We need a powered wheelchair that stands its user up, lays them down and raises their legs. It's for equipment-loan services: they own the chairs, lend them to people at home and in care homes, and pay for every repair. Their technicians work alone with hand tools, often in the user's living room. Plan on 400 chairs a year. Users weigh up to 130 kg, and many can't hold their own knees or trunk straight. Standing up should take under 30 seconds and bring the thighs within 30° of upright, with the trunk staying within 20° of plumb all the way. Lying down, I want the back within 20° of level and the legs within 30°.

It drives at 6 km/h indoors and on pavements, in splashes and light rain. Work to EN 12184 class B, so 6° slopes, plus short ramps of 8°. It has to pass a doorway 800 mm wide and 2 m high, even with the user standing, and fit a lift car 1.4 m deep. Leave at least 420 mm between the armrests. Aim for 90 kg. The services' van lifts take 250 kg with the user aboard, and that one is hard. Power is 24 V with 700 W of drive, and their chargers have three-pin XLR plugs. No single stuck contact may move a user.

We're an ordinary mobility-equipment firm: upholstery room, machine shop, tube and sheet work, welding, paint line and assembly. Outside we can get castings, forgings, extrusions, plastic, rubber and foam mouldings, plating, joinery, springs and circuit boards.

**Design reasoning**

**What the user's weight asks**

The 130 kg user sets almost everything. I take 83 kg of trunk at the hip, 22 kg of thighs behind the seat hinge, and the rest at the knees and below. The chair will come to about 103 kg, so the moving mass is 233 kg.

The hardest moments are the first degrees of standing up, lying flat, and standing with full weight on the footplate. The last one governs the layout.

**Keeping a standing person inside the wheels**

Rear drive leaves the front open for the legs. The 406 mm drive tyres sit under the hips and the main caster stems are 465 mm ahead of the axle. A standing user's feet are further forward still, centred near 690 mm, while a trailing caster touches the floor at 430 mm. All the weight on the footplate gives 1275 N × 0.26 m = 332 N m forwards. A 103 kg chair balances that only if its own centre lies 329 mm behind the caster contact, about 100 mm ahead of the axle. It doesn't: the batteries are centred 138 mm ahead, and the raised seat, back and legs lie further forward still.

Longer main caster arms would cure this, but they would put casters where the feet go and lengthen the chair for every journey. Instead the footplate gets three small casters of its own, which touch the floor only when standing.

They must come down by themselves. With the knee hinge on the seat hinge, the footplate would never change height, and its casters would either drag in driving or hang clear in standing. I put the knee hinge on a nose of the seat, 47 mm ahead of the seat hinge. As the seat tips through 75°, the knees sink 56 mm and the casters land. No fourth actuator is needed.

**Keeping the trunk upright**

A back actuator mounted on the seat would pitch the user forward with it, unless it ran in step with the lift through about 75°. One slow motor would then throw the user forward.

I anchor it to the chassis instead. Its base pin lies below and behind the seat hinge by the same offset as its eye from the hip, and its length equals the seat's 490 mm. Seat and actuator form a parallelogram. The back stays 13° from plumb while the seat rises, with the back actuator standing still.

**Three actuators and their levers**

- **Lift.** At the start it works 124 mm from the hinge. Trunk and back (100 kg at 0.49 m) plus thighs and seat (30 kg at 0.245 m) need 553 N m, or 4.5 kN. At the top the lever falls to 77 mm, but the hip is then only 160 mm behind the hinge, so the force is lower. A 6 kN unit does it; 147 mm at 7.5 mm/s takes 20 s.
- **Back.** Lying, the seat still carries about 13 kg of pelvis. The trunk's other 70 kg at 0.41 m and the back's 17 kg at 0.35 m give 340 N m on an 89 mm lever: 3.8 kN. A push-up on the armrests may bring 5.3 kN, an estimate still to be tested. Again 6 kN.
- **Legs.** About 23 kg of lower legs and frame at 0.22 m on a 72 mm lever is 0.7 kN. I choose 3 kN because someone will sooner or later stand on the footplate while getting in: 1275 N × 0.25 m on a 134 mm lever is 2.4 kN. Nobody may stand on it with the legs raised.

All are bought self-locking screw units on 10 mm pins with clips, so a technician can change one at home.

**Drive**

Allowing 3% rolling resistance, a 6° slope asks 233 × 9.81 × (0.105 + 0.03) = 309 N, or 31 N m a wheel. The 350 W gearmotors are rated at 33 N m and peak at 60. An 8° ramp needs 39 N m, for its length only. At 78 rpm the tyres run at 6 km/h. The brakes hold without current, and hand-operated tyre locks back them up.

The wheels are sand-cast A356: 800 a year justify a pattern but hardly a die. The casting needs draft, 2° inside the rim and 4° on the spokes, and the tyre seats are turned. At peak torque the key puts 7.06 kN on 58 × 2 mm of hub, 61 MPa, against a yield of about 80 MPa as cast. Wear from reversing is to be tested.

**Frames from one tube size**

At 400 chairs a year I want saws, a laser and welding jigs, with no press tools. Chassis, seat, back and legs are S355, mostly 25 mm square tube with 1.5 to 2.5 mm walls, joined by laser-cut plates and powder-coated. At the lift's 4.5 kN, a beam of that 25 × 25 × 2 tube across the 415 mm span would see 357 MPa, which is yield. The lift beam is therefore 50 × 25 × 2 on edge, at 130 MPa. Each seat rail carries 490 N over the 315 mm from the hip to its rear lift tube, which gives 118 MPa.

Welded frames vary in width. The seat, hip and knee pivots are therefore alike: a reamed sleeve, two flanged bronze bushes, a 12 mm shoulder screw, and 0.5 mm shims that move from one end to the other. Worn bushes press out.

**Holding knees, hips and chest**

A padded aluminium bar holds the knees, its depth adjustable 40 mm each way in 10 mm steps. The leg frame has a fixed length, so the bar must come off before the legs rise. It hooks over four studs, and two catches fall shut under the lower ones. Chest, shoulder and lap belts are all on the back.

Apart from those on the armrests, which are glued on, the pads are moulded foam on routed plywood, under a sewn cover. Each unscrews as a unit.

**Not going over backwards**

A reclined user shifts weight behind the axle. Two rollers sit 324 mm behind it and about 27 mm off the floor. Rigid ones would lift the drive tyres at the foot of a ramp, so each is on an arm with a spring preloaded to about 940 N. At the roller that is 940 × 60/233 = 242 N before the arm yields.

**Electrics and leads**

Two 12 V, 40 Ah lead-acid blocks sit low, ahead of the motors. Lithium would save weight, but any depot can get these and they need no management electronics. They lift out by hand with the seat raised. If they are flat, a 24 V pack on the battery socket raises it.

The handset moves the user only while a button is held. Each actuator lead reaches plus through two relays in series, so one welded relay moves nothing. Each button has two contacts, and each of them works one of those relays. If one fed both relays and the other closed a return shared by all buttons, a stuck contact would run its actuator while another button was held. The handset's lead therefore has 13 cores: two for each of the six movements, and one for the supply. End-of-stroke contacts let the back and legs move out only with the seat down. The relay box has a gasket and glands. The handset and joystick leads are clipped along the right seat rail and cross at the front hinge, and the joystick cable wraps the armrest pivot so that it slackens as the arm goes up.

**Assembly and service**

The welded frames are reamed and coated, then bushed. The drive module and breaker go on the chassis first, then anti-tips, motors, wheels, locks and casters, followed by the relay board and the actuators. Seat, legs and back are hinged on and pinned to the rods. Foot frame, knee unit, headrest and armrests follow, and the batteries go in last. The main casters run on 6004 and 608 bearings, which any supplier holds.

**Check against the brief**

- 130 kg user: to be tested in every pose. The actuators are within their ratings, and the lift beam and seat rails, at 130 and 118 MPa, are within the steel's yield of 355; fatigue at their welds has still to be worked out. So have the loads on the knee bar and belts, which must hold users who can't hold themselves straight.
- Standing: met. 20 s (limit 30), thighs 20° from upright (limit 30°), trunk 13° from plumb (limit 20°).
- Lying: met. Back 11° from level (limit 20°), legs 21° (limit 30°).
- 6 km/h, 24 V and 700 W: met. The 6° slope isn't shown: 31 N m of the rated 33 leaves only about 5% in hand, on an estimated mass and rolling resistance. Both must be measured, and gearmotors of higher rated torque fitted if they come out higher. The 8° ramp is met on peak torque, 39 N m of 60; motor heat is to be tested on both.
- Doorway, 800 mm by 2 m: met by the chair, at 681 mm over the caster axles running straight and about 1.9 m high standing with the headrest fully up. The footplate is about 0.11 m off the floor, so a user taller than about 1.85 m must sit down first. For them that misses the brief: will the buyer accept it? A caster turned outwards reaches 428 mm from the middle, so users must line up first.
- Lift car, 1.4 m: met. 1.25 m seated, or 1.30 m with the front foot caster swung forward.
- Armrests: met, 470 mm between the pads (at least 420).
- 90 kg: missed, at about 103 kg by my estimate. With the user that is about 233 kg, 17 kg inside the van limit of 250, which the first complete chair must show on the scales. Lithium iron phosphate blocks of about 5 kg each, not 12, would make the chair 103 − 14 = 89 kg, but the parts still to be added may use up the last kilogram. They also cost more, need matching chargers and take ballast from ahead of the axle, so lying must be tested with them: does the buyer want them?
- Stuck contact: met for a single one, at the relays and at the handset. Reporting it is missed: the chair works on after a first fault, and a second one in the same pair would move the user. Force-guided relays must block standing up, reclining and leg raising after the first, and leave the way back open. Their room in the relay box is to be checked.
- XLR charging: met, on the joystick pod.
- EN 12184, splashes, and stability lying on a slope, where the chair may rear onto its rollers: to be tested. The centre of mass in that pose has to be worked out first; if the slope puts it behind the axle, the axle must move back.
- Home repair with hand tools: meant for all bolted and pinned parts, but one technician has yet to try changing each alone; a damaged frame goes back to a workshop.

There are some weak spots, and four of them must be cured. The back doesn't slide, and its pivot lies 108 mm from the crease of the cushions. Reclining by 66° therefore drags it at least 2 × 108 × sin 33° = 118 mm along the user. It needs a slide, or a pivot near the user's hip joint. The leg length is fixed, so one chair won't suit every leg; it must become adjustable, with the foot casters still landing. Someone who stands on the footplate with the seat down can tip the chair forward until the foot casters land. The foot frame must lift off by hand, so that people get in from the floor, and a switch must keep the seat down until it is back on. Its catches have to be worked out for 1275 N, and users must try the seat from the floor, as its front is about 0.6 m up. Nothing forces the carer to open the belts and remove the knee bar before lying the user down. A switch at a knee stud must let the legs rise only with the bar off and the seat only with it on. The lap belt, which closes with hook and loop, must get a buckle like the chest belt's, and switches in both must stop the back at its actuator's mid-stroke contact, 30° down, until they are open, and keep the seat from rising until they are closed. How the belts pull up to those 30° is to be tested. The places of all these switches and their leads across the hip and knee have to be worked out, and so has a place for the lap buckle clear of the cushion, which lifts the belt as the seat comes down. There is no separate emergency button; the power key does that job. When standing, the main casters clear the leg frame by only about 7 mm, which the welding jigs must hold.

Open points, not yet in the model that follows:
- Holding up its release: back slide or new hip pivot, adjustable leg length, lift-off foot frame, lap belt buckle, foot frame, knee and belt switches, force-guided relays.
- Waiting for the buyer: lithium blocks, tall users in doorways.

design.py (build123d, millimetres) builds the pieces and their assembly, and ends with product, the parts list, where each made piece names the folder of its shop programs. Its other words: bodies: what moves as one, the first standing still; joins: how the copies of a body hold; joints: a tree, each at 0 in the pose drawn; stops: copies that meet at the end of a range; loops: pins that close a linkage; rolls: how it runs on the floor; springs: their two ends; cables: drawn only; order: each copy with the way it comes from, and how far; show: about six seconds of the product at work; along: threaded on before the wire is fixed; bends: pressed aside as the other moves; carries: the load of its use; yearly: how many are made in a year; spec: the ratings, loads, sizes and flows of such a product; drives: what moves each axis; tools: tool points with their payload. Part 1 of 5:

FILE: design.py
"""Standing and reclining power wheelchair, drawn standing. x forward, y left, z up."""

from functools import cache
from math import acos, asin, atan2, cos, degrees, dist, hypot, radians, sin, tan

from build123d import *


SIDES = (-1, 1)  # right, left

# Stock
TUBE, DEEP_TUBE, WALL, THIN_WALL, TUBE_CORNER = 25, 50, 2, 1.5, 3
HALF = TUBE / 2
SHEET, STRIP, BRACKET, PLATE, THICK_PLATE, HINGE_PLATE = 2, 3, 4, 5, 8, 10
CLEAR = {3: 3.4, 4: 4.5, 5: 5.5, 6: 6.6, 8: 9, 10: 11}  # clearance holes
WASHER, WAVE_WASHER = 1.6, 0.5
DRILL_POINT = 0.3  # of its diameter
CRUSH_D = {6: 10, 8: 12}
CRUSH_HOLE = {screw: d + 0.1 for screw, d in CRUSH_D.items()}
PLUG_GRIP, PLUG_DEPTH = 0.4, 5  # end plugs: their ribs' oversize a side

# Chassis: (x, z) from the drive axle, along and square to the rails
RAKE = 5  # the rails stand nose-up
RAIL_Y, TOP_Z, LOW_Z, CASTER_ARM_Z = 220, 210, -115, 25
REAR_X, MID_X, STEP_X, POST_X = -70, 168, 295, 470
INSIDE, OUTSIDE = RAIL_Y - HALF, RAIL_Y + HALF
SEAT_HINGE = (POST_X, 253)
POST_FOOT, OVERHANG = -12.5, 14.5  # OVERHANG: tube beyond a pivot
HANGER, HEAVY_WALL = (246, 132), 2.5  # the middle tube carries the leg actuator, and hangs ahead of the batteries so that they lift out
STUB_Z, STRUT_Y = 165, -75  # carry the back actuator
BEARER_X = (85, 205)  # under the battery tray
GUSSET = (64, 108)  # along the caster arm and down the short post
BUFFER_X, BUFFER_D, BUFFER_H, BUFFER_STUD = 40, 20, 8, 45
BUFFER_SQUEEZE = 1  # the buffers are screwed up until the lowered seat presses them so far, 5 each way to spare

# Drive
TYRE_D, TYRE_W, TRACK_Y, TREAD_BLOCKS = 406, 70, 285, 44
FLANGE_R, BEAD_R, RIM_IN_R, RIM_W, RIM_FLANGE = 141, 126.6, 121, 50, 4  # 10 in rim for a 2.75-10 tyre
WELL_R, WELL_W, RIM_WALL, VALVE_HOLE = 118.6, 18, 4.6, 8.8  # takes the beads while the tyre is levered on
BEAD_SEAT, BEAD_TAPER, RIM_ROUND = 10, 5, 2.5  # drop-centre rim for a tyre with an inner tube
BEAD_TOE = BEAD_R - BEAD_SEAT * tan(radians(BEAD_TAPER))
SPOKES, SPOKE_W, SPOKE_BACK, SPOKE_FACE, SPOKE_DRAFT = 20, 8, 7, 21, 4
HUB_D, HUB_IN, HUB_OUT, BOSS_D, DISC_R, DISC_FACE = 40, -42, 28, 60, 48, 16
CAP_T, CAST_DRAFT = 8, 2
SHAFT_D, SHAFT_L, KEY, KEY_L, KEY_DEPTH = 17, 66, 5, 63, 3  # DIN 6885 key; it bears on the as-cast hub with 61 MPa at peak torque
THRUST_WASHER = (24, 1.5)  # DIN 988 support washer between the shaft's shoulder and the hub
SHAFT_SHOULDER = TRACK_Y + HUB_IN - OUTSIDE - THRUST_WASHER[1]
MOTOR_D, MOTOR_DROP, MOTOR_PILOT, MOTOR_LENGTH = 102, 40, 34, 172
MOTOR_LUGS = ((-45, 12), (-37, 40), (37, 40), (45, 12))

# Anti-tip rollers: each arm stands firm up to 240 N at its roller, which sets a reclined chair back on its casters. At the foot of a ramp it yields 22 mm, until peg meets seat.
# The arm slides into its bracket with the spring at free length; a screw through the upper bridge then drives the loose seat down, until its head bears.
ROLLER_X, ROLLER_D, ROLLER_W, ROLLER_BORE = -335, 65, 26, 12
TIP_TUBE, TIP_OVERHANG, TIP_Z = 20, 14, LOW_Z
TIP_PIVOT, TIP_SLEEVE_D, TIP_LEVER, BRIDGE_L = (-102, TIP_Z), 14, 60, 26  # TIP_LEVER: from the pivot back to the spring
SPRING_D, SPRING_WIRE, SPRING_COILS, SPRING_FREE, SPRING_FITTED = 23, 4.5, 7, 64, 54
PEG_D, PEG_TIP, PEG_L, PEG_ROOT, PEG_BASE = 13, 9, 24, 10, 3
PRELOAD_SCREW, PRELOAD_CUP, PRELOAD_GAP = 30, 8.3, SPRING_FREE - SPRING_FITTED + 2
SPRING_X, SPRING_Z = TIP_PIVOT[0] - TIP_LEVER, TIP_Z + TIP_TUBE / 2 + PEG_BASE
BRIDGE_Z = (TIP_Z - TIP_TUBE / 2 - PLATE, SPRING_Z + SPRING_FITTED + PEG_BASE + PRELOAD_GAP)  # the arm rests on the lower, the upper carries the screw
ROLLER_COLLAR, ROLLER_AXLE_L = 5, 31.5
ROLLER_THREAD, ROLLER_DRILL = (8, 17), (6.8, 25)  # diameter and depth

# Main casters: heights from the floor
CASTER_X, CASTER_D, CASTER_W, TRAIL, CASTER_SWING = 465, 190, 50, 35, -52
CASTER_RIM_R, CASTER_HUB_W = 55, 44
HEAD_D, HEAD_Z, HEAD_L, HEAD_BORE, CAP_SEAT = 48, 228, 60, 39, (46, 6)
CASTER_STUB, CASTER_STUB_Z = (40, 20, 42), 256  # sets each head tube out so far that its wheel swings past the leg frame at any seat height
COPE, VENT = 3, 3  # stock for the stub's hollow end, and the hole that lets it breathe while it is welded
CASTER_Y = OUTSIDE + CASTER_STUB[2] + HEAD_D / 2
STEM_BEARING, WHEEL_BEARING = (20, 41.99, 12), (8, 21.99, 7)  # shafts and seats for 6004 and 608 bearings
FORK_TOP, FORK_GAP, FORK_BEND, FORK_CROWN, FORK_SEAM = 218, 58.6, 10, (-28, 22), 183  # welded, too deep for the brake
CROWN_T, FORK_SPACER = 6, 7
STEM_COLLAR, STEM_SHOULDER, STEM_THREAD = 30, 25, (16, 23)

# Parking locks: the lever's crank and a link form a toggle, which swings the shoe's arm onto the tyre and stops 9 degrees past centre
LOCK_PIVOT, LOCK_Y, LOCK_SWING, LOCK_PIN_R, LOCK_PIN_ANGLE = (254, 152), 255, 62, 28, 30
LOCK_HANDLE, LOCK_HANDLE_ANGLE, LOCK_GRIP_FROM, LOCK_BAR = 126, 123, 82, 14
TOGGLE_R, TOGGLE_ANGLE = 22, 272
SHOE_PIVOT, SHOE_STEP = (182, 150), 12
SHOE_R, SHOE_PIN_R, SHOE_ANGLE, SHOE_D, SHOE_L = 74, 54, -75, 16, 46  # 5 clear of the tyre when off, 10 into it when on
LEVER_Y = LOCK_Y + PLATE + WASHER
LINK_Y = LEVER_Y + PLATE + WASHER

# Pivots: the shoulder of an ISO 7379 screw 12 x 50 runs in two flanged bushes and on through a reamed hole in the plate
SHOULDER_D, SHOULDER_L, SLEEVE_D, SLEEVE_L, BUSH_D, BUSH_FLANGE = 12, 50, 18, 34, 14, 1
SHIM, END_SHIM, PIVOT_WASHER = 2, 1.5, 2  # packs of 0.5 rings, moved from one end of a sleeve to the other to suit the welded frames' widths
FLANGE_SET = SLEEVE_L / 2 + BUSH_FLANGE
PIVOT_SET = FLANGE_SET + SHIM  # from the tube's middle to the plate
PIN_D, PIN_TIP, CLIP_GROOVE, LUG_GAP, EYE_R = 10, 4, (8, 1.05), 21, 14  # groove for a DIN 6799 clip, size 8
LUG_Y = (LUG_GAP + PLATE) / 2
CRANK_REACH, CRANK_SET = 66, 20

# Seat: (x, z) from the seat hinge, as when lowered
SEAT_ANGLE = 75
HIP, KNEE, LIFT_EYE = (-490, 8), (47, 12), (-125, -28)
SEAT_Y, SEAT_FOOT_D = RAIL_Y - PIVOT_SET - HINGE_PLATE - HALF, 15
SEAT_TOP, SEAT_FOOT = HIP[1] + HALF, (BUFFER_X - POST_X, HIP[1] - HALF - SEAT_FOOT_D / 2)
SEAT_RAIL_FRONT, SEAT_TUBES, SEAT_SCREW_Y = -20, (-75, -175, -420), 110

# Back: (x, z) from the hip, z along the back
BACK_ANGLE, RECLINE = 8, 66
BACK_FACE, BACK_RAIL_Z, BACK_TUBES, BACK_SCREWS = -17, (45, 480), (135, 467.5), (180, 400)
BACK_X, BACK_Y = BACK_FACE - HALF, SEAT_Y - PIVOT_SET + HALF
HIP_Y = BACK_Y - HALF - THICK_PLATE  # the hip plates lie inside the seat rails, and so pass the top rails with 50 mm of room for a hand
HIP_TUBE, HIP_TAIL, HIP_TOP = (-95, 8), (-128, 2), 96
BACK_EYE = (HIP_TUBE[0] + CRANK_SET, HIP_TUBE[1] - CRANK_REACH)
HANDLE_D, HANDLE_L, HANDLE_Z, GRIP_L = 22, 98, 445, 88
GRIP_SCREW = ((21, 12), 7)  # in the root of each grip's bar end: its place, and its seat from the middle
POST_D, POST_Y, SOCKET_D, SOCKET_WALL, SOCKET_L, CLAMP_Z = 12, 30, 16, 1.5, 160, 620
POST_START, POST_RUNS, POST_BENDS, POST_BEND_R = 545, (108, 26, 130), (35, -27), 25
HEAD_PAD_START, HEAD_SCREWS, HEAD_TRAVEL = -2, ((45, 115), 62), 60

# Armrests: (x, z) from the arm pivot
ARM_PIVOT, ARM_ANGLE, ARM_Y, ARM_ENDS = (84, 266), 6, 272, (-18, 340)
ARM_BOLTS = ((46, 290), (44, 205))  # on the back; the upper one is the stop for flipping up
ARM_STOP_X, STOP_D, STOP_L = 62, 16, 22
# The pivot pin and the stud that the arm rests on each have a collar, which an M12 nut draws onto the bracket with 25 kN: it lifts at 95 N m
ARM_COLLAR, ARM_SHANK, ARM_THREAD, ARM_WASHER, ARM_STUD_L = (25, 3.5), (12, 28), 20, 2.5, 29.5
ARM_PIN_D, ARM_BUSH, ARM_SLEEVE_D, ARM_FLOAT, ARM_END_WASHER = 16, (18, 12, 24), 22, 0.1, 2  # ARM_BUSH: outside, length and flange
ARM_SHANK_HOLE, ARM_SLEEVE_L = ARM_SHANK[0] + 0.1, 2 * (PIVOT_SET - ARM_COLLAR[1] - BUSH_FLANGE)
ARM_PIN_L = 2 * PIVOT_SET - ARM_COLLAR[1] + ARM_FLOAT
BRACKET_FACE = ARM_Y - PIVOT_SET
BRACKET_Y = BRACKET_FACE - HINGE_PLATE
MOUNT_Y, OUTRIGGER_X, OUTRIGGER_Z, OUTRIGGER_H = BRACKET_Y - THICK_PLATE, -28, 248, 80
ARM_PAD_Y, ARM_PAD_W, ARM_PAD_START, ARM_PAD_TOP, ARM_PAD_TIP = 265, 60, 50, 52, 374
REFLECTOR, REFLECTOR_AT = (90, 28, 7), (291, -6)
SIDE_PLATE, SIDE_SHEET, SIDE_BOLTS, SIDE_SPACER = (105, 285, -96, 38), 1.5, ((182, 12), (245, 12)), 15
GUIDE_D, GUIDE_Z, KNOBS_X, BAR_D = 20, -84, (120, 260), 15
RIBS_X = (114, 230)  # two ribs behind the side plate weld the guide to the arm tube
SIDE_PLATE_Y = ARM_Y + HALF + SIDE_SPACER
GUIDE_Y = SIDE_PLATE_Y - GUIDE_D / 2
BAR_Z = GUIDE_Z + (GUIDE_D - 2 * WALL - BAR_D) / 2  # the knobs press the bar up
POD_BAR, SPARE_BAR = (-140, 440), (-60, 322)
POD_X, POD_W, POD_SCREW_Y, STICK_AT = 415, 74, 20, (404, 4)
POD_Z = BAR_Z + BAR_D / 2 + STRIP
HANDSET_X, HANDSET_Z, HANDSET_CATCH, HANDSET_RELIEF = 142, (-88, 66), 16, 30

# Leg frame: (x, z) from the knee, z up the leg
LEG_ANGLE, LEG_RAISE, LEG_LENGTH = 8, 56, 378
LEG_Y = SEAT_Y + HALF - PIVOT_SET
LEG_OUT = LEG_Y + HALF
LEG_TUBES, LEG_EYE, LEG_SCREW_Y = (-150, -245), (-32, -150), 128
HEEL_BOLTS, HEEL_SET = (0, 72), 3  # slots set the foot casters on the floor when standing

# Knee unit: its brackets hook over two studs on each leg rail, and it lifts off by hand once both catches are raised
KNEE_STUDS, KNEE_LIFT, KNEE_FREE, KNEE_TRAVEL = ((3, -32), (3, -92)), 20, 30, 80  # the slots lean KNEE_LIFT ahead of the leg, which is plumb when seated
KNEE_BRACKET_T, KNEE_COLLAR, KNEE_STAND, KNEE_NECK, KNEE_FLOAT = 6, 18, 28, 12, 1
CATCH_PIVOT, CATCH_SWING = 28, 35  # above the lower stud
CATCH_PIN_D, CATCH_PIN_L, CATCH_PIN_R, CATCH_PIN_ANGLE = 4, 12, 16, 42  # in the bracket: it ends the catch's swing both ways, with the unit on or off
KNEE_BAR_X, KNEE_BAR_Z, KNEE_BAR_H, KNEE_ROWS, KNEE_BAR_BOLTS = (200, 320), 76, 64, (56, 96), (212, 242)
KNEE_BAR_T, KNEE_BAR_BEND, KNEE_LAP, KNEE_STEP = 8, 14, (55, 112), 10  # KNEE_LAP: where the bar lies on each wing
KNEE_NOSE, KNEE_RIM, KNEE_SET = (194, 48, 103), 13, 40  # the wings lie inside the brackets, and slide past their noses: KNEE_SET each way
KNEE_STUD_L = KNEE_STAND + KNEE_BRACKET_T + KNEE_FLOAT
KNEE_BRACKET_Y = LEG_OUT + KNEE_STAND + KNEE_FLOAT / 2
KNEE_BAR_Y = KNEE_BRACKET_Y - KNEE_BAR_T
KNEE_Y, KNEE_STRAP_W, KNEE_SCREWS, KNEE_SCREW_Y = 80, 40, (-18, 142), 11

# Foot frame: (x, z) from the heel bolt, parallel to the chassis rails
FOOT_RAIL, FOOT_TUBES = (16, 160), (85, 147.5)
BOW_D, BOW_Y, BOW_X, BOW_R, BOW_SCREW_Y = 22, 145, 237, 44, 80
HOOP_D, HOOP_X, HOOP_Z, HOOP_R = 16, (4, 142), 88, 36
BOW_PATH = [(x, s * BOW_Y, 0) for x, s in ((FOOT_TUBES[1] + HALF, -1), (BOW_X, -1), (BOW_X, 1), (FOOT_TUBES[1] + HALF, 1))]
HOOP_PATH = [(HOOP_X[0], 0, HOOP_Z), (HOOP_X[1], 0, HOOP_Z), (HOOP_X[1], 0, HALF)]
FOOTPLATE_X, FOOTPLATE_HALF = (18, 250), 164
FOOTPLATE_SCREWS = [(x, s * y) for x, y in ((FOOT_TUBES[0], LEG_SCREW_Y), (BOW_X, BOW_SCREW_Y)) for s in SIDES]
FOOT_WHEEL_D, FOOT_WHEEL_W, FOOT_TRAIL, FOOT_SWING = 76, 24, 28, 25
FOOT_SOCKET_X, FOOT_SOCKET_D, FOOT_SOCKET_L, NOSE_REACH = 147, 28, 65, 30
SOCKET_THREAD, SOCKET_DRILL = (10, 24), (8.5, 34.5)  # diameter and depth

# Actuators: base pins on the chassis, and their lanes across it
LIFT_BASE = (335, LOW_Z + HALF)
BACK_BASE, BACK_LANE = (POST_X - CRANK_REACH, STUB_Z + CRANK_SET), -110
LEG_BASE, LEG_LANE = (296, 230), 70  # swings the legs ahead of the main casters as the seat comes down
ROD_D, BARREL_D, CAN_D, CAN_X, CAN_SET, CAN_L = 25, 36, 54, 64, 16, 120

# Batteries and electrics, on the chassis
BATTERY, BATTERY_X, BATTERY_Y, TERMINALS = (165, 197, 170), 138, 99, (-62, 75)  # 12 V 40 Ah block with M6 terminals
TRAY_Z, TRAY_SHEET, TRAY_ROOM, TRAY_LIP, STRAP_X = LOW_Z + HALF + TUBE, 1.5, 3, 16, 135
BATTERY_TOP = TRAY_Z + TRAY_SHEET + BATTERY[2]
SHELF_X, SHELF_HALF, SHELF_Z = (-80, 45), 110, CASTER_ARM_Z + HALF
MODULE, MODULE_AT, MODULE_SCREWS = (95, 170, 45), (-12, 22), 65
MODULE_PORTS, PORT_X = (-65, -39, -13, 13, 39, 65), 30  # right motor, battery, bus, auxiliary supply, seat sensor, left motor
BREAKER, BREAKER_AT, BREAKER_SCREWS = (50, 36, 30), (-12, -88), 16
TERMINAL, STUD, STUDS = (16, 4), (8, 6), (15, 9)  # diameter and height of the battery's and the breaker's poles
PLUG, PLUG_AT, PLUG_Z, PLUG_NOSE = (40, 36, 16), (90, -172), 147.5, (12, 26, 8)  # each half of the battery connector
PLUG_SCREWS = [(22, s * 9.5) for s in SIDES]  # through the fixed half only
SENSOR, SENSOR_SET, SENSOR_GAP, SENSOR_TAB_Z = (12, 45), 25, 3, TOP_Z - 7  # no metal within 18 of its head; its two nuts set the gap to the seat's foot
BOX, BOX_X, BOX_Y, BOX_WALL, BOX_CORNER, BOX_DRAFT = (158, 100, 47), 366, -213, 2, 8, 3
BOX_FLANGE, GASKET, GASKET_SQUEEZED, SEAL_WASHER = 6, 3, 2, 0.8
PILLAR = BOX[2] - BOX_WALL  # sets the gasket's squeeze
BOX_Z = SHELF_Z + BOX[1] / 2 + BOX_FLANGE + 1
BOX_SCREWS = [(x, y) for x in (-68, 68) for y in (-30, 30)]
BOARD, BOARD_UP, BOARD_STAND = (122, 66, 1.6), 11, 8
BOARD_SCREWS = [(s * x, y) for x, y in ((56, -28), (56, 28), (10, -25)) for s in SIDES]  # the last two back the terminals
BOX_SEATS = [*[(x, y, 5.4) for x, y in BOX_SCREWS], *[(x, y + BOARD_UP, 4.2) for x, y in BOARD_SCREWS]]  # for clinch nuts and standoffs
GLANDS, GLAND_Y, GLAND_D, GLAND_H = (-48, -24, 0, 24, 48), -36, 12, 22
BOARD_PORTS = (-40, -20, 0, 20, 40)  # supply, leg, lift and back actuators, handset
CONTACT_X, CONTACT_Y = 57, (-9, 14, 2.5)  # sockets for the leg, lift and back actuators' end-of-stroke contacts
CLIP_AT, CLIP_UP = (-395, -190), 4.5  # cable clips on the right seat rail, and a lead's height in them
ARM_CLIP_AT, BRACKET_CLIP, PIVOT_WRAP = (290, (140, -6)), (98, 229), 18  # the bus cable runs along the right arm and wraps its pivot, so that raising the arm slackens it
CORD_LOOP, CORD_LOOP_AT, CORD_LOOP_LEAN = (16, 19, 25), (-345, -250.6, 72), 8  # sewn to the cushion's side, it keeps the handset's coil above the tyre

# Upholstery. A row is (station, half width, height at the side seam, height in the middle); panels meet at seams.
CLOTH, LINING, BOARD_T, TEE_NUT_D = 0.8, 0.5, 9, 7.5
SEAM_W, SEAM_DEPTH = 7, 2.5  # the stitching draws the seat's cross seams into the foam
SEAT_PAD = (((-462, 205, 42, 42), (-454, 222, 60, 57), (-434, 234, 75, 69), (-400, 241, 88, 70)),
            ((-400, 241, 88, 70), (-345, 246, 103, 79), (-280, 249, 112, 83), (-210, 249, 113, 85), (-150, 247, 108, 81)),
            ((-150, 247, 108, 81), (-136, 246, 107, 83)),
            ((-136, 246, 107, 83), (-95, 243, 101, 89), (-45, 236, 93, 90), (-14, 222, 80, 80), (-2, 205, 56, 58)))
BACK_PAD = (((92, 192, 40, 38), (104, 201, 70, 63), (132, 216, 104, 88), (170, 228, 125, 100), (230, 232, 138, 105)),
            ((230, 232, 138, 105), (320, 232, 134, 104), (420, 227, 116, 94), (520, 212, 95, 84)),
            ((520, 212, 95, 84), (585, 197, 87, 86), (630, 181, 77, 79), (647, 160, 50, 54)))
HEAD_PAD = (((0, 98, 46, 54), (10, 119, 64, 75), (40, 134, 80, 96), (100, 140, 88, 106), (155, 131, 86, 103), (188, 112, 72, 85), (200, 88, 50, 59)),)
CALF_PAD = (((-312, 142, 16, 18), (-300, 153, 26, 28), (-270, 158, 31, 33)),
            ((-270, 158, 31, 33), (-150, 158, 32, 35), (-30, 158, 31, 33)),
            ((-30, 158, 31, 33), (0, 153, 26, 28), (12, 142, 16, 18)))
KNEE_PAD = (((-42, 54, 62, 52), (-32, 65, 88, 72), (0, 74, 108, 86), (62, 76, 114, 90), (124, 74, 108, 86), (156, 65, 88, 72), (166, 54, 62, 52)),)
SEAT_BOARD = ((-405, 170, 40), (-58, 170, 40))  # corner circles on one side: (station, y, radius)
BACK_BOARD = ((172, 164, 40), (440, 165, 40), (590, 118, 40))
HEAD_BOARD = ((45, 80, 30), (152, 70, 30))
CALF_BOARD = ((-290, 132, 12), (-12, 132, 12))
KNEE_BOARD = ((-7, 25, 25), (131, 25, 25))
CORE, CORE_DRAFT = (96, 92), 5  # pockets that soften the foam
SEAT_CORES, HEAD_CORES = (25, [(x, y) for x in (-345, -235) for y in (-105, 0, 105)]), (45, [(100, 0)])  # depth and places
BACK_CORES = (45, [(x, y) for x in (215, 325, 435, 545) for y in (-105, 0, 105)])

# Belts, on the back. Each fixed end passes through the slot of a steel anchor, is folded back and box-stitched
WEBBING, BELT_W, STITCHED = 1.5, 50, 85
PLY, FOLD = WEBBING + 0.1, 4 * WEBBING  # from layer to layer, and across the loop round a bar
ANCHOR_REACH, ANCHOR_SLOT, ANCHOR_BAR, STRAP_SPACER, LAP_SPACER = 18, 4, 6, 3, 12
CHEST_Z, CHEST_FRONT, CHEST_HALF, CHEST_BEND = BACK_SCREWS[1], 117, 235, 10
LATCH_BAR, CHEST_SPARE = 36, 270  # each half is drawn back through the latch, and lets out to a girth of 1000 between the bolsters
STRAP_Y, STRAP_ANCHOR, STRAP_TAIL = 70, 605, 150  # each shoulder strap ends in a loop round the chest belt, set by its slide
LAP_ANCHOR, LAP_Y, LAP_FRONT, LAP_Z, LAP_BEND = 110, 218, 84, (-14, 86), 42  # the lap belt's halves are faced with hook and with loop, and each reaches right round


# ---------------------------------------------------------------- places

def polar(radius, angle):
    return radius * cos(radians(angle)), radius * sin(radians(angle))


def turned(point, angle, origin=(0, 0)):
    """A point (x, z) turned nose-up about the origin of its link, which lies at origin."""
    c, s = polar(1, angle)
    return origin[0] + point[0] * c - point[1] * s, origin[1] + point[0] * s + point[1] * c


def pose(point, angle=0, y=0):
    return Pos(point[0], y, point[1]) * Rot(0, -angle, 0)


def at(point, z=(0, 0, 1), x=None):
    return Plane(point, x_dir=x, z_dir=z).location


def lengthwise(x, y, z):
    return at((x, y, z), (1, 0, 0), (0, 1, 0))


def crosswise(x, y, z):
    return at((x, y, z), (0, 1, 0), (0, 0, 1))


def outward(point, s, y):
    """At (x, z) and y from the middle, pointing away from the chair on side s, with its own y up."""
    return at((point[0], s * y, point[1]), (0, s, 0), (-s, 0, 0))


def inward(point, s, y):
    return outward(point, s, y) * FLIP


def on_edge(y, thickness):
    """Stands a flat piece up in a fore-and-aft plane, its middle at y."""
    return Pos(0, y + thickness / 2, 0) * Rot(90, 0, 0)


def side_on(s, y, thickness):
    return on_edge(s * (y + thickness / 2), thickness)


def aimed(base, eye, lane):
    return CHASSIS * pose(base, degrees(atan2(eye[1] - base[1], eye[0] - base[0])), lane)


FLIP = Rot(180, 0, 0)
HIP_UP, HIP_DOWN = turned(HIP, -SEAT_ANGLE, SEAT_HINGE), turned(HIP, 0, SEAT_HINGE)
KNEE_UP, KNEE_DOWN = turned(KNEE, -SEAT_ANGLE, SEAT_HINGE), turned(KNEE, 0, SEAT_HINGE)
CHASSIS = pose((0, TYRE_D / 2), RAKE)
SEAT = CHASSIS * pose(SEAT_HINGE, -SEAT_ANGLE)
BACK = CHASSIS * pose(HIP_UP, BACK_ANGLE)
LEG = CHASSIS * pose(KNEE_UP, LEG_ANGLE)
FOOT = LEG * pose((0, -LEG_LENGTH), -LEG_ANGLE)
ARM = BACK * pose(ARM_PIVOT, ARM_ANGLE)

# Actuators: length as drawn, and stroke to the other pose
LIFT_TOP = turned(LIFT_EYE, -SEAT_ANGLE, SEAT_HINGE)
BACK_TOP, LEG_TOP = turned(BACK_EYE, BACK_ANGLE, HIP_UP), turned(LEG_EYE, LEG_ANGLE, KNEE_UP)
LIFT_OPEN, BACK_OPEN, LEG_SHUT = dist(LIFT_BASE, LIFT_TOP), dist(BACK_BASE, BACK_TOP), dist(LEG_BASE, LEG_TOP)
LIFT_STROKE = round(LIFT_OPEN - dist(LIFT_BASE, turned(LIFT_EYE, 0, SEAT_HINGE)))
BACK_STROKE = round(BACK_OPEN - dist(BACK_BASE, turned(BACK_EYE, BACK_ANGLE + RECLINE, HIP_DOWN)))
LEG_STROKE = round(dist(LEG_BASE, turned(LEG_EYE, LEG_ANGLE + LEG_RAISE, KNEE_DOWN)) - LEG_SHUT)
ACTUATORS = [aimed(LIFT_BASE, LIFT_TOP, 0), aimed(BACK_BASE, BACK_TOP, BACK_LANE), aimed(LEG_BASE, LEG_TOP, LEG_LANE)]
RODS = [place * Pos(length, 0, 0) for place, length in zip(ACTUATORS, (LIFT_OPEN, BACK_OPEN, LEG_SHUT))]
CANS = ((180, -CAN_SET), (0, -CAN_SET), (-90, CAN_SET))  # how each motor is turned about its barrel, and set off it

# The seat's foot at the end of the lift's stroke, and the buffers under it
SEAT_REST = degrees(acos((dist(SEAT_HINGE, LIFT_BASE) ** 2 + hypot(*LIFT_EYE) ** 2 - (LIFT_OPEN - LIFT_STROKE) ** 2) / (2 * dist(SEAT_HINGE, LIFT_BASE) * hypot(*LIFT_EYE))))
SEAT_REST -= (Vector(LIFT_BASE) - Vector(SEAT_HINGE)).get_angle(Vector(LIFT_EYE))
FOOT_DOWN = turned(SEAT_FOOT, -SEAT_REST, SEAT_HINGE)[1] - SEAT_FOOT_D / 2

# Pivot sleeves, z outward, with the side on which the plate lies: seat hinge, knee, hip
PIVOTS = [(frame * outward(spot, s, y), plate) for frame, spot, y, plate in (
    (CHASSIS, SEAT_HINGE, RAIL_Y, -1), (LEG, (0, 0), LEG_Y, 1), (SEAT, HIP, SEAT_Y, -1)) for s in SIDES]
PIVOT_HEADS = [place * Pos(0, 0, SHOULDER_L - PIVOT_SET if plate > 0 else PIVOT_SET) for place, plate in PIVOTS]
ARM_STOP = turned((ARM_STOP_X, -(DEEP_TUBE + STOP_D) / 2), ARM_ANGLE, ARM_PIVOT)
FLIP_STOP = turned((ARM_BOLTS[0][0] - ARM_PIVOT[0], ARM_BOLTS[0][1] - ARM_PIVOT[1]), -ARM_ANGLE)
ARM_FLIP = degrees(atan2(FLIP_STOP[1], FLIP_STOP[0]) - asin((DEEP_TUBE + STOP_D) / 2 / hypot(*FLIP_STOP)))
ARM_SLEEVES = [ARM * outward((0, 0), s, ARM_Y) for s in SIDES]
ARM_PINS, ARM_STUDS = [[BACK * outward(spot, s, BRACKET_FACE) for s in SIDES] for spot in (ARM_PIVOT, ARM_STOP)]

LOCK_PIN = polar(LOCK_PIN_R, LOCK_PIN_ANGLE)
TOGGLE_PIN, SHOE_PIN = turned((TOGGLE_R, 0), TOGGLE_ANGLE, LOCK_PIVOT), turned((SHOE_PIN_R, 0), SHOE_ANGLE, SHOE_PIVOT)
SHOE_ARM, LOCK_LINK = CHASSIS * pose(SHOE_PIVOT, SHOE_ANGLE), aimed(TOGGLE_PIN, SHOE_PIN, 0)
CATCH_AT = turned((0, CATCH_PIVOT), -KNEE_LIFT, KNEE_STUDS[1])
CATCH_PIN = turned((CATCH_PIN_R, 0), CATCH_PIN_ANGLE - KNEE_LIFT, CATCH_AT)
CATCH = LEG * pose(CATCH_AT, -KNEE_LIFT)  # z along the knee brackets' slots

WHEELS = [CHASSIS * outward((0, 0), s, TRACK_Y) for s in SIDES]
VALVE = Rot(0, 0, 180 / SPOKES) * lengthwise(WELL_R, 0, 0)  # between two spokes, z toward the tyre
MOTORS = [CHASSIS * outward((0, 0), s, OUTSIDE) for s in SIDES]
ROLLERS = [CHASSIS * outward((ROLLER_X, TIP_Z), s, RAIL_Y + TIP_TUBE / 2) for s in SIDES]
TIP_PIVOTS = [CHASSIS * outward(TIP_PIVOT, s, RAIL_Y) for s in SIDES]
TIP_SPRINGS = [CHASSIS * Pos(SPRING_X, s * RAIL_Y, SPRING_Z) for s in SIDES]
TIP_SEATS = [place * Pos(0, 0, SPRING_FITTED) * FLIP for place in TIP_SPRINGS]
CUP_DEPTH = PRELOAD_SCREW - THICK_PLATE - PRELOAD_GAP + 7 * DRILL_POINT  # an M8 screw's end is about 7 across
PEG_EDGE = (TIP_LEVER + PEG_TIP / 2, SPRING_Z + PEG_L - TIP_Z)
TIP_SWING = degrees(asin((PEG_EDGE[1] + SPRING_FITTED - 2 * PEG_L) / hypot(*PEG_EDGE)) - atan2(PEG_EDGE[1], PEG_EDGE[0]))
CASTERS = [Pos(CASTER_X, s * CASTER_Y, 0) * Rot(0, 0, CASTER_SWING) for s in SIDES]
CASTER_AXLES = [place * crosswise(-TRAIL, 0, CASTER_D / 2) for place in CASTERS]
BOW_FRONT = (FOOT * Pos(BOW_X, 0, HALF - BOW_D / 2)).position
FOOT_CASTER_H = BOW_FRONT.Z - BOW_D / 2 - PLATE
FOOT_CASTERS = [Pos(x, y, 0) * Rot(0, 0, FOOT_SWING) for x, y in (
    *[((FOOT * Pos(FOOT_SOCKET_X, 0, 0)).position.X, s * (LEG_OUT + FOOT_SOCKET_D / 2)) for s in SIDES], (BOW_FRONT.X + NOSE_REACH, 0))]
FOOT_AXLES = [place * crosswise(-FOOT_TRAIL, 0, FOOT_WHEEL_D / 2) for place in FOOT_CASTERS]
RELAY_BOX = CHASSIS * outward((BOX_X, BOX_Z), -1, -BOX_Y)  # z out of the base plate's face


# ---------------------------------------------------------------- shapes that several pieces share

def rounded(*circles):
    """The face whose edge runs anticlockwise round the circles (x, y, radius); a negative radius is a hollow corner."""
    runs = []
    for (x0, y0, r0), (x1, y1, r1) in zip(circles, circles[1:] + circles[:1]):
        out = Vector(polar(1, degrees(atan2(y1 - y0, x1 - x0) - acos((r0 - r1) / hypot(x1 - x0, y1 - y0)))))
        runs.append((Vector(x0, y0) + out * r0, Vector(x1, y1) + out * r1))
    edges = []
    for (a, b), (c, _) in zip(runs, runs[1:] + runs[:1]):
        edges.append(Edge.make_line(a, b))
        if (c - b).length > 1e-6:
            edges.append(Edge.make_tangent_arc(b, b - a, c))
    return Face(Wire(edges))


def oblong(x0, x1, y0, y1, r):
    return rounded((x0 + r, y0 + r, r), (x1 - r, y0 + r, r), (x1 - r, y1 - r, r), (x0 + r, y1 - r, r))


def window(r, *corners):
    face = Face(Wire.make_polygon(corners))
    return face.fillet_2d(r, face.vertices())


def flat_piece(outline, thickness, holes=(), windows=()):
    """A plate on z = 0 with round holes (x, y, diameter) and other openings."""
    with BuildPart() as plate:
        with BuildSketch():
            add(outline)
            for x, y, d in holes:
                with Locations((x, y)):
                    Circle(d / 2, mode=Mode.SUBTRACT)
            for opening in windows:
                add(opening, mode=Mode.SUBTRACT)
        extrude(amount=thickness)
    return plate.part


def tube(length, holes=(), w=TUBE, h=TUBE, d=None, wall=WALL):
    """A box or round (d) tube along z from 0. Holes are (z, diameter, way): "X" or "Y" through both walls, "+X" or "+Y" through one."""
    with BuildPart() as stock:
        with BuildSketch():
            if d:
                Circle(d / 2)
                Circle(d / 2 - wall, mode=Mode.SUBTRACT)
            else:
                RectangleRounded(w, h, TUBE_CORNER)
                RectangleRounded(w - 2 * wall, h - 2 * wall, TUBE_CORNER - wall, mode=Mode.SUBTRACT)
        extrude(amount=length)
        for z, size, way in holes:
            with BuildSketch(Plane((0, 0, z), z_dir=(1, 0, 0) if "X" in way else (0, 1, 0))):
                Circle(size / 2)
            extrude(amount=DEEP_TUBE, both="+" not in way, mode=Mode.SUBTRACT)
    return stock.part


def bent_tube(d, wall, radius, *corners):
    with BuildPart() as bent:
        with BuildLine() as path:
            FilletPolyline(*corners, radius=radius)
        with BuildSketch(Plane(corners[0], z_dir=Vector(corners[1]) - Vector(corners[0]))):
            Circle(d / 2)
            Circle(d / 2 - wall, mode=Mode.SUBTRACT)
        sweep(path=path.line)
    return bent.part


def revolved(*profile):
    """A round piece about z, from the corners (diameter, z) of its section."""
    with BuildPart() as piece:
        with BuildSketch(Plane.XZ):
            Polygon(*[(d / 2, z) for d, z in profile], align=None)
        revolve(axis=Axis.Z)
    return piece.part


def ring(bore, outside, length, edge=0.3, start=0):
    end = start + length
    return revolved((bore, start), (outside - 2 * edge, start), (outside, start + edge), (outside, end - edge), (outside - 2 * edge, end), (bore, end))


def band(thickness, radius, *corners):
    """The section of a bent strip, from the corners and the bend radius of its middle line; a corner (x, y, radius) has a radius of its own."""
    points, radii = [Vector(c[:2]) for c in corners], [(*c, radius)[2] for c in corners]
    ways = [(b - a).normalized() for a, b in zip(points, points[1:])]
    sides = []
    for e in (thickness / 2, -thickness / 2):
        left = [Vector(-w.Y, w.X) * e for w in ways]
        edges, here = [], points[0] + left[0]
        for k, corner in enumerate(points[1:-1]):
            back = radii[k + 1] * tan(radians(ways[k].get_angle(ways[k + 1])) / 2)
            enter, leave = corner - ways[k] * back + left[k], corner + ways[k + 1] * back + left[k + 1]
            edges += [Edge.make_line(here, enter), Edge.make_tangent_arc(enter, ways[k], leave)]
            here = leave
        sides.append([*edges, Edge.make_line(here, points[-1] + left[-1])])
    ends = [Edge.make_line(sides[0][k] @ t, sides[1][k] @ t) for k, t in ((0, 0), (-1, 1))]
    return Face(Wire([*sides[0], *sides[1], *ends]))


def folded_tray(length, width, depth, t, windows):
    """Four flanges bent up at radius t from a floor on z = 0, with open corners; sizes are outside."""
    with BuildPart() as tray:
        for plane, span, run in ((Plane.XZ, length, width), (Plane.YZ, width, length)):
            x = (span - t) / 2
            extrude(plane * band(t, 1.5 * t, (-x, depth), (-x, t / 2), (x, t / 2), (x, depth)), amount=run / 2 - 2.5 * t, both=True)
        for opening in windows:
            extrude(opening, amount=t, mode=Mode.SUBTRACT)
    return tray.part


# ---------------------------------------------------------------- chassis

def make_top_rail():
    start = REAR_X - HALF
    return tube(POST_X - HALF - start, [(BUFFER_X - start, CLEAR[6], "Y")])


def make_low_rail():
    return tube(STEP_X - REAR_X + TUBE)


def make_upright():
    return tube(TOP_Z - LOW_Z - TUBE, wall=THIN_WALL)


def make_short_post():
    return tube(CASTER_ARM_Z - LOW_Z - TUBE)


def make_gusset():
    along, down = GUSSET
    return flat_piece(Face(Wire.make_polygon([(0, -6), (0, -down), (4, -down), (along, -4), (along, 0), (6, 0)])), STRIP)


def make_caster_stub():
    """Coped to the head tube, with a vent underneath."""
    high, wide, length = CASTER_STUB
    with BuildPart() as stub:
        add(tube(length + COPE, [(length / 2, VENT, "+X")], w=high, h=wide))
        with Locations(lengthwise(0, 0, length + HEAD_D / 2)):
            Cylinder(HEAD_D / 2, 2 * high, mode=Mode.SUBTRACT)
    return stub.part


def make_caster_arm():
    return tube(POST_X - STEP_X)


def make_front_post():
    return tube(SEAT_HINGE[1] + OVERHANG - POST_FOOT, [(SEAT_HINGE[1] - POST_FOOT, SLEEVE_D, "Y")])


def make_cross_tube():
    return tube(2 * INSIDE, wall=THIN_WALL)


def make_middle_tube():
    return tube(2 * (INSIDE - PLATE), wall=HEAVY_WALL)


def make_hanger():
    x, z = HANGER
    return flat_piece(rounded((x - 11, z - 11, 6), (x + 11, z - 11, 6), (x + 20, TOP_Z, 6), (x - 14, TOP_Z, 6)), PLATE)


def make_sensor_tab():
    return flat_piece(rounded((-14, SENSOR_SET, 0), (0, 0, 13), (14, SENSOR_SET, 0)), STRIP, [(0, 0, SENSOR[0] + 0.2)])


def make_crush_tube():
    return tube(TUBE, d=CRUSH_D[6], wall=THIN_WALL)


def make_heel_tube():
    return tube(TUBE, d=CRUSH_D[8], wall=THIN_WALL)


def make_bearer():
    return tube(2 * OUTSIDE, wall=THIN_WALL)


def make_lift_beam():
    return tube(2 * INSIDE, w=DEEP_TUBE)


def make_stub():
    return tube(INSIDE + STRUT_Y + HALF)


def make_lock_arm():
    return tube(LOCK_Y - INSIDE)


def make_motor_plate():
    outline = rounded((REAR_X, LOW_Z, 7), (62, LOW_Z, 7), (48, 38, 16), (REAR_X, 47, 7))
    return flat_piece(outline, PLATE, [(0, 0, MOTOR_PILOT + 0.5), *[(x, z, CLEAR[6]) for x, z in MOTOR_LUGS]], [window(12, (-54, -28), (-54, -99), (46, -99), (30, -28))])


def make_lift_lug():
    foot, half = STEP_X + HALF - LIFT_BASE[0], DEEP_TUBE / 2 - TUBE_CORNER
    return flat_piece(rounded((foot, half, 0), (foot, -half, 0), (0, 0, EYE_R)), PLATE, [(0, 0, PIN_D + 0.2)])


def crank(*eye):
    return flat_piece(rounded((-11, 11, 8), (-11, -11, 8), (11, -11, 8), (*eye, EYE_R)), PLATE, [(*eye, PIN_D + 0.2)],
                      [oblong(-HALF - 0.1, HALF + 0.1, -HALF - 0.1, HALF + 0.1, TUBE_CORNER)])


def make_crank_lug():
    return crank(CRANK_REACH, CRANK_SET)


def make_leg_crank():
    return crank(LEG_BASE[0] - HANGER[0], LEG_BASE[1] - HANGER[1])


def sleeve(bore, hole, length):
    """Welded through a hole in a tube, and reamed for two bushes."""
    end, d = length / 2, hole - 0.1
    return revolved((bore + 0.6, -end), (d, -end), (d, end), (bore + 0.6, end), (bore, end - 0.3), (bore, 0.3 - end))


def make_pivot_sleeve():
    return sleeve(BUSH_D, SLEEVE_D, SLEEVE_L)


def make_head_tube():
    (_, seat, deep), (cap, spigot) = STEM_BEARING, CAP_SEAT
    return revolved((seat + 1, 0), (HEAD_D - 1, 0), (HEAD_D, 0.5), (HEAD_D, HEAD_L - spigot), (cap, HEAD_L - spigot), (cap, HEAD_L - 0.5), (cap - 1, HEAD_L),
                    (seat + 1, HEAD_L), (seat, HEAD_L - 0.5), (seat, HEAD_L - deep), (HEAD_BORE, HEAD_L - deep), (HEAD_BORE, deep), (seat, deep), (seat, 0.5))


def make_battery_tray():
    margin = 2 * (TRAY_ROOM + TRAY_SHEET)
    drains = [oblong(-60, 60, s * BATTERY_Y - 85, s * BATTERY_Y + 85, 10) for s in SIDES]  # each battery stands on its rim
    return folded_tray(BATTERY[0] + margin, 2 * BATTERY_Y + BATTERY[1] + margin, TRAY_LIP, TRAY_SHEET, drains)


def make_shelf():
    holes = [(MODULE_AT[0], MODULE_AT[1] + e * MODULE_SCREWS, CLEAR[5]) for e in SIDES]
    holes += [(BREAKER_AT[0] + e * BREAKER_SCREWS, BREAKER_AT[1], CLEAR[5]) for e in SIDES]
    vent = oblong(MODULE_AT[0] - 36, MODULE_AT[0] + 42, MODULE_AT[1] - 50, MODULE_AT[1] + 50, 10)  # bares the module's base
    return flat_piece(oblong(*SHELF_X, -SHELF_HALF, SHELF_HALF, 8), SHEET, holes, [vent])


def make_plug_plate():
    x, y = PLUG_AT
    return flat_piece(oblong(x + 2, MID_X + HALF, -INSIDE, y + 20, 3), SHEET, [(x + a, y + b, 4) for a, b in PLUG_SCREWS])


def box_outline(grow, corner=None):
    x, y = BOX[0] / 2 + grow, BOX[1] / 2 + grow
    return oblong(-x, x, -y, y, corner or BOX_CORNER + grow)


def box_body(inset):
    with BuildPart() as body:
        extrude(Pos(0, 0, GASKET_SQUEEZED) * box_outline(-inset), amount=BOX[2] - GASKET_SQUEEZED - inset, taper=BOX_DRAFT)
        fillet(body.edges().group_by(Axis.Z)[-1], 2 * BOX_WALL - inset)
    return body.part


def make_box_base():
    return flat_piece(box_outline(BOX_Z - SHELF_Z - BOX[1] / 2, 3), SHEET, [*BOX_SEATS, *[(x, GLAND_Y, GLAND_D + 0.2) for x in GLANDS]])


def make_box_gasket():
    return flat_piece(box_outline(BOX_FLANGE, 2), GASKET, windows=[box_outline(-BOX_WALL)])


def make_box_cover():
    with BuildPart() as cover:
        add(box_body(0))
        extrude(Pos(0, 0, GASKET_SQUEEZED) * box_outline(BOX_FLANGE, 0.5), amount=BOX_WALL)
        add(box_body(BOX_WALL), mode=Mode.SUBTRACT)
        with Locations(*[(x, y, BOX[2]) for x, y in BOX_SCREWS]):
            Hole(CLEAR[4] / 2, 2 * BOX_WALL)
    return cover.part


def make_relay_board():
    length, width, thickness = BOARD
    return flat_piece(oblong(-length / 2, length / 2, -width / 2, width / 2, 2), thickness, [(x, y, 3.2) for x, y in BOARD_SCREWS])


def make_lock_plate():
    x, z = SHOE_PIVOT[0] - LOCK_PIVOT[0], SHOE_PIVOT[1] - LOCK_PIVOT[1]
    outline = rounded((x - SHOE_STEP, z, 10), (x + SHOE_STEP, z, 10), (-29, -12, -19), (0, 0, 10), (*LOCK_PIN, 8), (8, 40, 4), (-18, 40, 4))
    return flat_piece(outline, PLATE, [(0, 0, 8.2), (*LOCK_PIN, 6), *[(x + k * SHOE_STEP, z, 8.2) for k in (-1, 0, 1)]])


def make_lock_lever():
    with BuildPart() as lever:
        with BuildSketch():
            add(rounded((0, 0, 11), (*polar(TOGGLE_R, TOGGLE_ANGLE), 8)))
            add(rounded((0, 0, 11), *[(*polar(LOCK_PIN_R, LOCK_PIN_ANGLE + a), 9) for a in (0, LOCK_SWING / 2, LOCK_SWING)]))
            add(rounded((0, 0, LOCK_BAR / 2), (*polar(LOCK_HANDLE - LOCK_BAR / 2, LOCK_HANDLE_ANGLE), LOCK_BAR / 2)))
            Circle(4.15, mode=Mode.SUBTRACT)
            with Locations(polar(TOGGLE_R, TOGGLE_ANGLE)):
                Circle(3.1, mode=Mode.SUBTRACT)
            inset = degrees(0.3 / LOCK_PIN_R)  # the slot is 0.3 wider a side than its pin, and ends on it
            SlotArc(Edge.make_circle(LOCK_PIN_R, start_angle=LOCK_PIN_ANGLE + inset, end_angle=LOCK_PIN_ANGLE + LOCK_SWING - inset), CLEAR[6], mode=Mode.SUBTRACT)
        extrude(amount=PLATE)
    return lever.part


def make_lock_link():
    length = dist(TOGGLE_PIN, SHOE_PIN)
    return flat_piece(rounded((0, 0, 8), (length, 0, 8)), BRACKET, [(x, 0, 6.2) for x in (0, length)])


def make_shoe_arm():
    return flat_piece(rounded((0, 0, 10), (SHOE_R, 0, 9)), PLATE, [(0, 0, 8.3), (SHOE_PIN_R, 0, 6.2), (SHOE_R, 0, 8.2)])


def make_lock_shoe():
    return revolved((0, -PLATE), (7, -PLATE), (8, 0.5 - PLATE), (8, 0), (SHOE_D, 0), (SHOE_D, SHOE_L - 1), (SHOE_D - 2, SHOE_L), (0, SHOE_L))


def make_tip_arm():
    reach = TIP_PIVOT[0] - ROLLER_X
    return tube(reach + 2 * TIP_OVERHANG, [(TIP_OVERHANG, ROLLER_BORE + 0.1, "X"), (TIP_OVERHANG + reach, TIP_SLEEVE_D, "X")], TIP_TUBE, TIP_TUBE)


def make_tip_sleeve():
    return ring(PIN_D + 0.2, TIP_SLEEVE_D - 0.1, TUBE - 1, start=0.5 - HALF)


def make_tip_cheek():
    """Laps the rear upright, and stops short of the cross tube below it. A diagonal ties the spring's bridge to the pivot."""
    rear, face, lap, low, high = SPRING_X - BRIDGE_L / 2, REAR_X - HALF, REAR_X - 7, BRIDGE_Z[0], BRIDGE_Z[1] + THICK_PLATE
    outline = Face(Wire.make_polygon([(rear, low), (face, low), (face, LOW_Z + 15), (lap, LOW_Z + 15), (lap, high), (rear, high)]))
    windows = [window(4, (rear + 9, low + 9), (TIP_PIVOT[0] - 14, low + 9), (rear + 9, high - 20)),
               window(4, (TIP_PIVOT[0] - 8, LOW_Z + 15), (face - 8, LOW_Z + 15), (face - 8, high - 11), (SPRING_X + 8, high - 11))]
    return flat_piece(outline, STRIP, [(*TIP_PIVOT, PIN_D + 0.2)], windows)


def make_tip_bridge():
    return flat_piece(Face.make_rect(BRIDGE_L, TUBE), PLATE)


def make_spring_bridge():
    return flat_piece(Face.make_rect(BRIDGE_L, TUBE), THICK_PLATE, [(0, 0, 8)])


def peg(*hollow):
    """It tapers, so that the coil stays free as the arm swings."""
    return revolved(*hollow, (SPRING_D, -PEG_BASE), (SPRING_D, 0), (PEG_D, 0), (PEG_D, PEG_ROOT), (PEG_TIP, PEG_L), (0, PEG_L))


def make_spring_peg():
    return peg((0, -PEG_BASE))

def make_spring_seat():
    """The screw's tip guides it, and bears in the drill's point."""
    return peg((0, CUP_DEPTH - PEG_BASE), (PRELOAD_CUP, CUP_DEPTH - PEG_BASE - DRILL_POINT * PRELOAD_CUP), (PRELOAD_CUP, 1 - PEG_BASE), (PRELOAD_CUP + 2, -PEG_BASE))


def make_tip_spring():
    return tube(SPRING_FITTED, d=SPRING_D, wall=SPRING_WIRE)


def make_roller():
    w, hub = ROLLER_W, 34
    return revolved((ROLLER_BORE, 0), (hub, 0), (hub + 4, 2), (ROLLER_D - 10, 2), (ROLLER_D, 7), (ROLLER_D, w - 7), (ROLLER_D - 10, w - 2), (hub + 4, w - 2), (hub, w), (ROLLER_BORE, w))


def make_roller_axle():
    d, end, (m, tapped_to), (core, tip) = ROLLER_BORE - 0.2, ROLLER_AXLE_L, ROLLER_THREAD, ROLLER_DRILL
    return revolved((0, -TIP_TUBE), (ROLLER_BORE - 1, -TIP_TUBE), (ROLLER_BORE, 0.5 - TIP_TUBE), (ROLLER_BORE, 0), (18, 0), (18, ROLLER_COLLAR), (d, ROLLER_COLLAR),
                    (d, end - 0.4), (d - 0.8, end), (m, end), (m, end - tapped_to), (core, end - tapped_to), (core, end - tip + 2), (0, end - tip))


def make_clevis_pin():
    d, groove, (neck, width) = PIN_D - 0.05, -(LUG_GAP + 2 * PLATE + 0.3), CLIP_GROOVE
    tip = groove - PIN_TIP
    return revolved((0, tip), (d - 1.6, tip), (d, tip + 0.8), (d, groove - width), (neck, groove - width), (neck, groove), (d, groove), (d, 0), (14, 0), (14, 2.5), (13, 3), (0, 3))


# ---------------------------------------------------------------- wheels and casters

def wheel_spokes():
    with BuildPart() as spokes:
        with BuildSketch(Plane.XY.offset(SPOKE_BACK)):
            with PolarLocations((BOSS_D / 2 + RIM_IN_R) / 2, SPOKES):
                Rectangle(RIM_IN_R - BOSS_D / 2 + 7, SPOKE_W)
        extrude(amount=SPOKE_FACE - SPOKE_BACK, taper=SPOKE_DRAFT)
    return spokes.part


def rim_inside(side):
    """The rim's inside as cast, (diameter, z) from its outer face to its inner, with draft from the spokes' back."""
    floor, wall = WELL_R - RIM_WALL, WELL_W / 2
    steps = ((RIM_IN_R, side), (RIM_IN_R, wall + 6), (floor, wall + 3), (floor, SPOKE_BACK), (floor, -wall - 3), (RIM_IN_R, -wall - 6), (RIM_IN_R, -side))
    return [(2 * (r + abs(z - SPOKE_BACK) * tan(radians(CAST_DRAFT))), z) for r, z in steps]


def hub_as_cast():
    return (HUB_D + 6, -12), (HUB_D + 8, SPOKE_BACK - 4), (HUB_D + 16, SPOKE_BACK), (2 * DISC_R, SPOKE_BACK), (2 * DISC_R - 2, DISC_FACE), (BOSS_D + 1, DISC_FACE)


def rim_bed():
    """The tyre's bed, (radius, z) from lip to lip: rounded flanges, tapered bead seats, and a well with sloping sides."""
    flange = RIM_W / 2 - RIM_FLANGE
    half = ((FLANGE_R, RIM_W / 2), (FLANGE_R, flange), (BEAD_R, flange), (BEAD_TOE, flange - BEAD_SEAT), (WELL_R, WELL_W - flange + BEAD_SEAT))
    with BuildLine() as bed:
        FilletPolyline(*half, *[(r, -z) for r, z in reversed(half)], radius=RIM_ROUND)
    return bed.wire()


def make_drive_wheel():
    side, lip, bed = RIM_W / 2, 2 * FLANGE_R, rim_bed()
    room = Face(Wire([*bed.edges(), *Wire.make_polygon([(FLANGE_R, side), (lip, side), (lip, -side), (FLANGE_R, -side)], close=False).edges()]))
    with BuildPart() as wheel:
        add(revolved((lip - 2, -side), (lip, 1 - side), (lip, side - 1), (lip - 2, side), *rim_inside(side)))
        add(revolved((SHAFT_D + 1, HUB_IN), (HUB_D - 1, HUB_IN), (HUB_D, HUB_IN + 0.5), (HUB_D, hub_as_cast()[0][1]), *hub_as_cast(),
                     (BOSS_D, HUB_OUT), (SHAFT_D, HUB_OUT), (SHAFT_D, HUB_IN + 0.5)))
        add(wheel_spokes())
        revolve(Plane.XZ * room, Axis.Z, mode=Mode.SUBTRACT)
        with Locations(VALVE):
            Cylinder(VALVE_HOLE / 2, 3 * RIM_WALL, mode=Mode.SUBTRACT)
        with BuildSketch(Plane.XY.offset(HUB_IN)):
            Rectangle(SHAFT_D / 2 + KEY - KEY_DEPTH + 0.3, KEY, align=(Align.MIN, Align.CENTER))  # keyway
        extrude(amount=HUB_OUT - HUB_IN, mode=Mode.SUBTRACT)
    return wheel.part


def make_hub_cap():
    return revolved((CLEAR[8], 0), (BOSS_D, 0), (BOSS_D, CAP_T - 4), (BOSS_D - 14, CAP_T), (CLEAR[8], CAP_T))


def make_fork_crown():
    y, top = (FORK_GAP + CROWN_T) / 2, FORK_TOP - CROWN_T / 2
    with BuildPart() as crown:
        extrude(Plane.YZ.offset(FORK_CROWN[0]) * band(CROWN_T, FORK_BEND + CROWN_T / 2, (-y, FORK_SEAM), (-y, top), (y, top), (y, FORK_SEAM)),
                amount=FORK_CROWN[1] - FORK_CROWN[0], dir=(1, 0, 0))
        with Locations((0, 0, top)):
            Cylinder(STEM_BEARING[0] / 2 + 0.1, CROWN_T, mode=Mode.SUBTRACT)
    return crown.part


def make_fork_cheek():
    axle = (-TRAIL, CASTER_D / 2)
    return flat_piece(rounded((*axle, 13), (FORK_CROWN[1], FORK_SEAM, 0), (FORK_CROWN[0], FORK_SEAM, 0)), BRACKET, [(*axle, 8.2)])
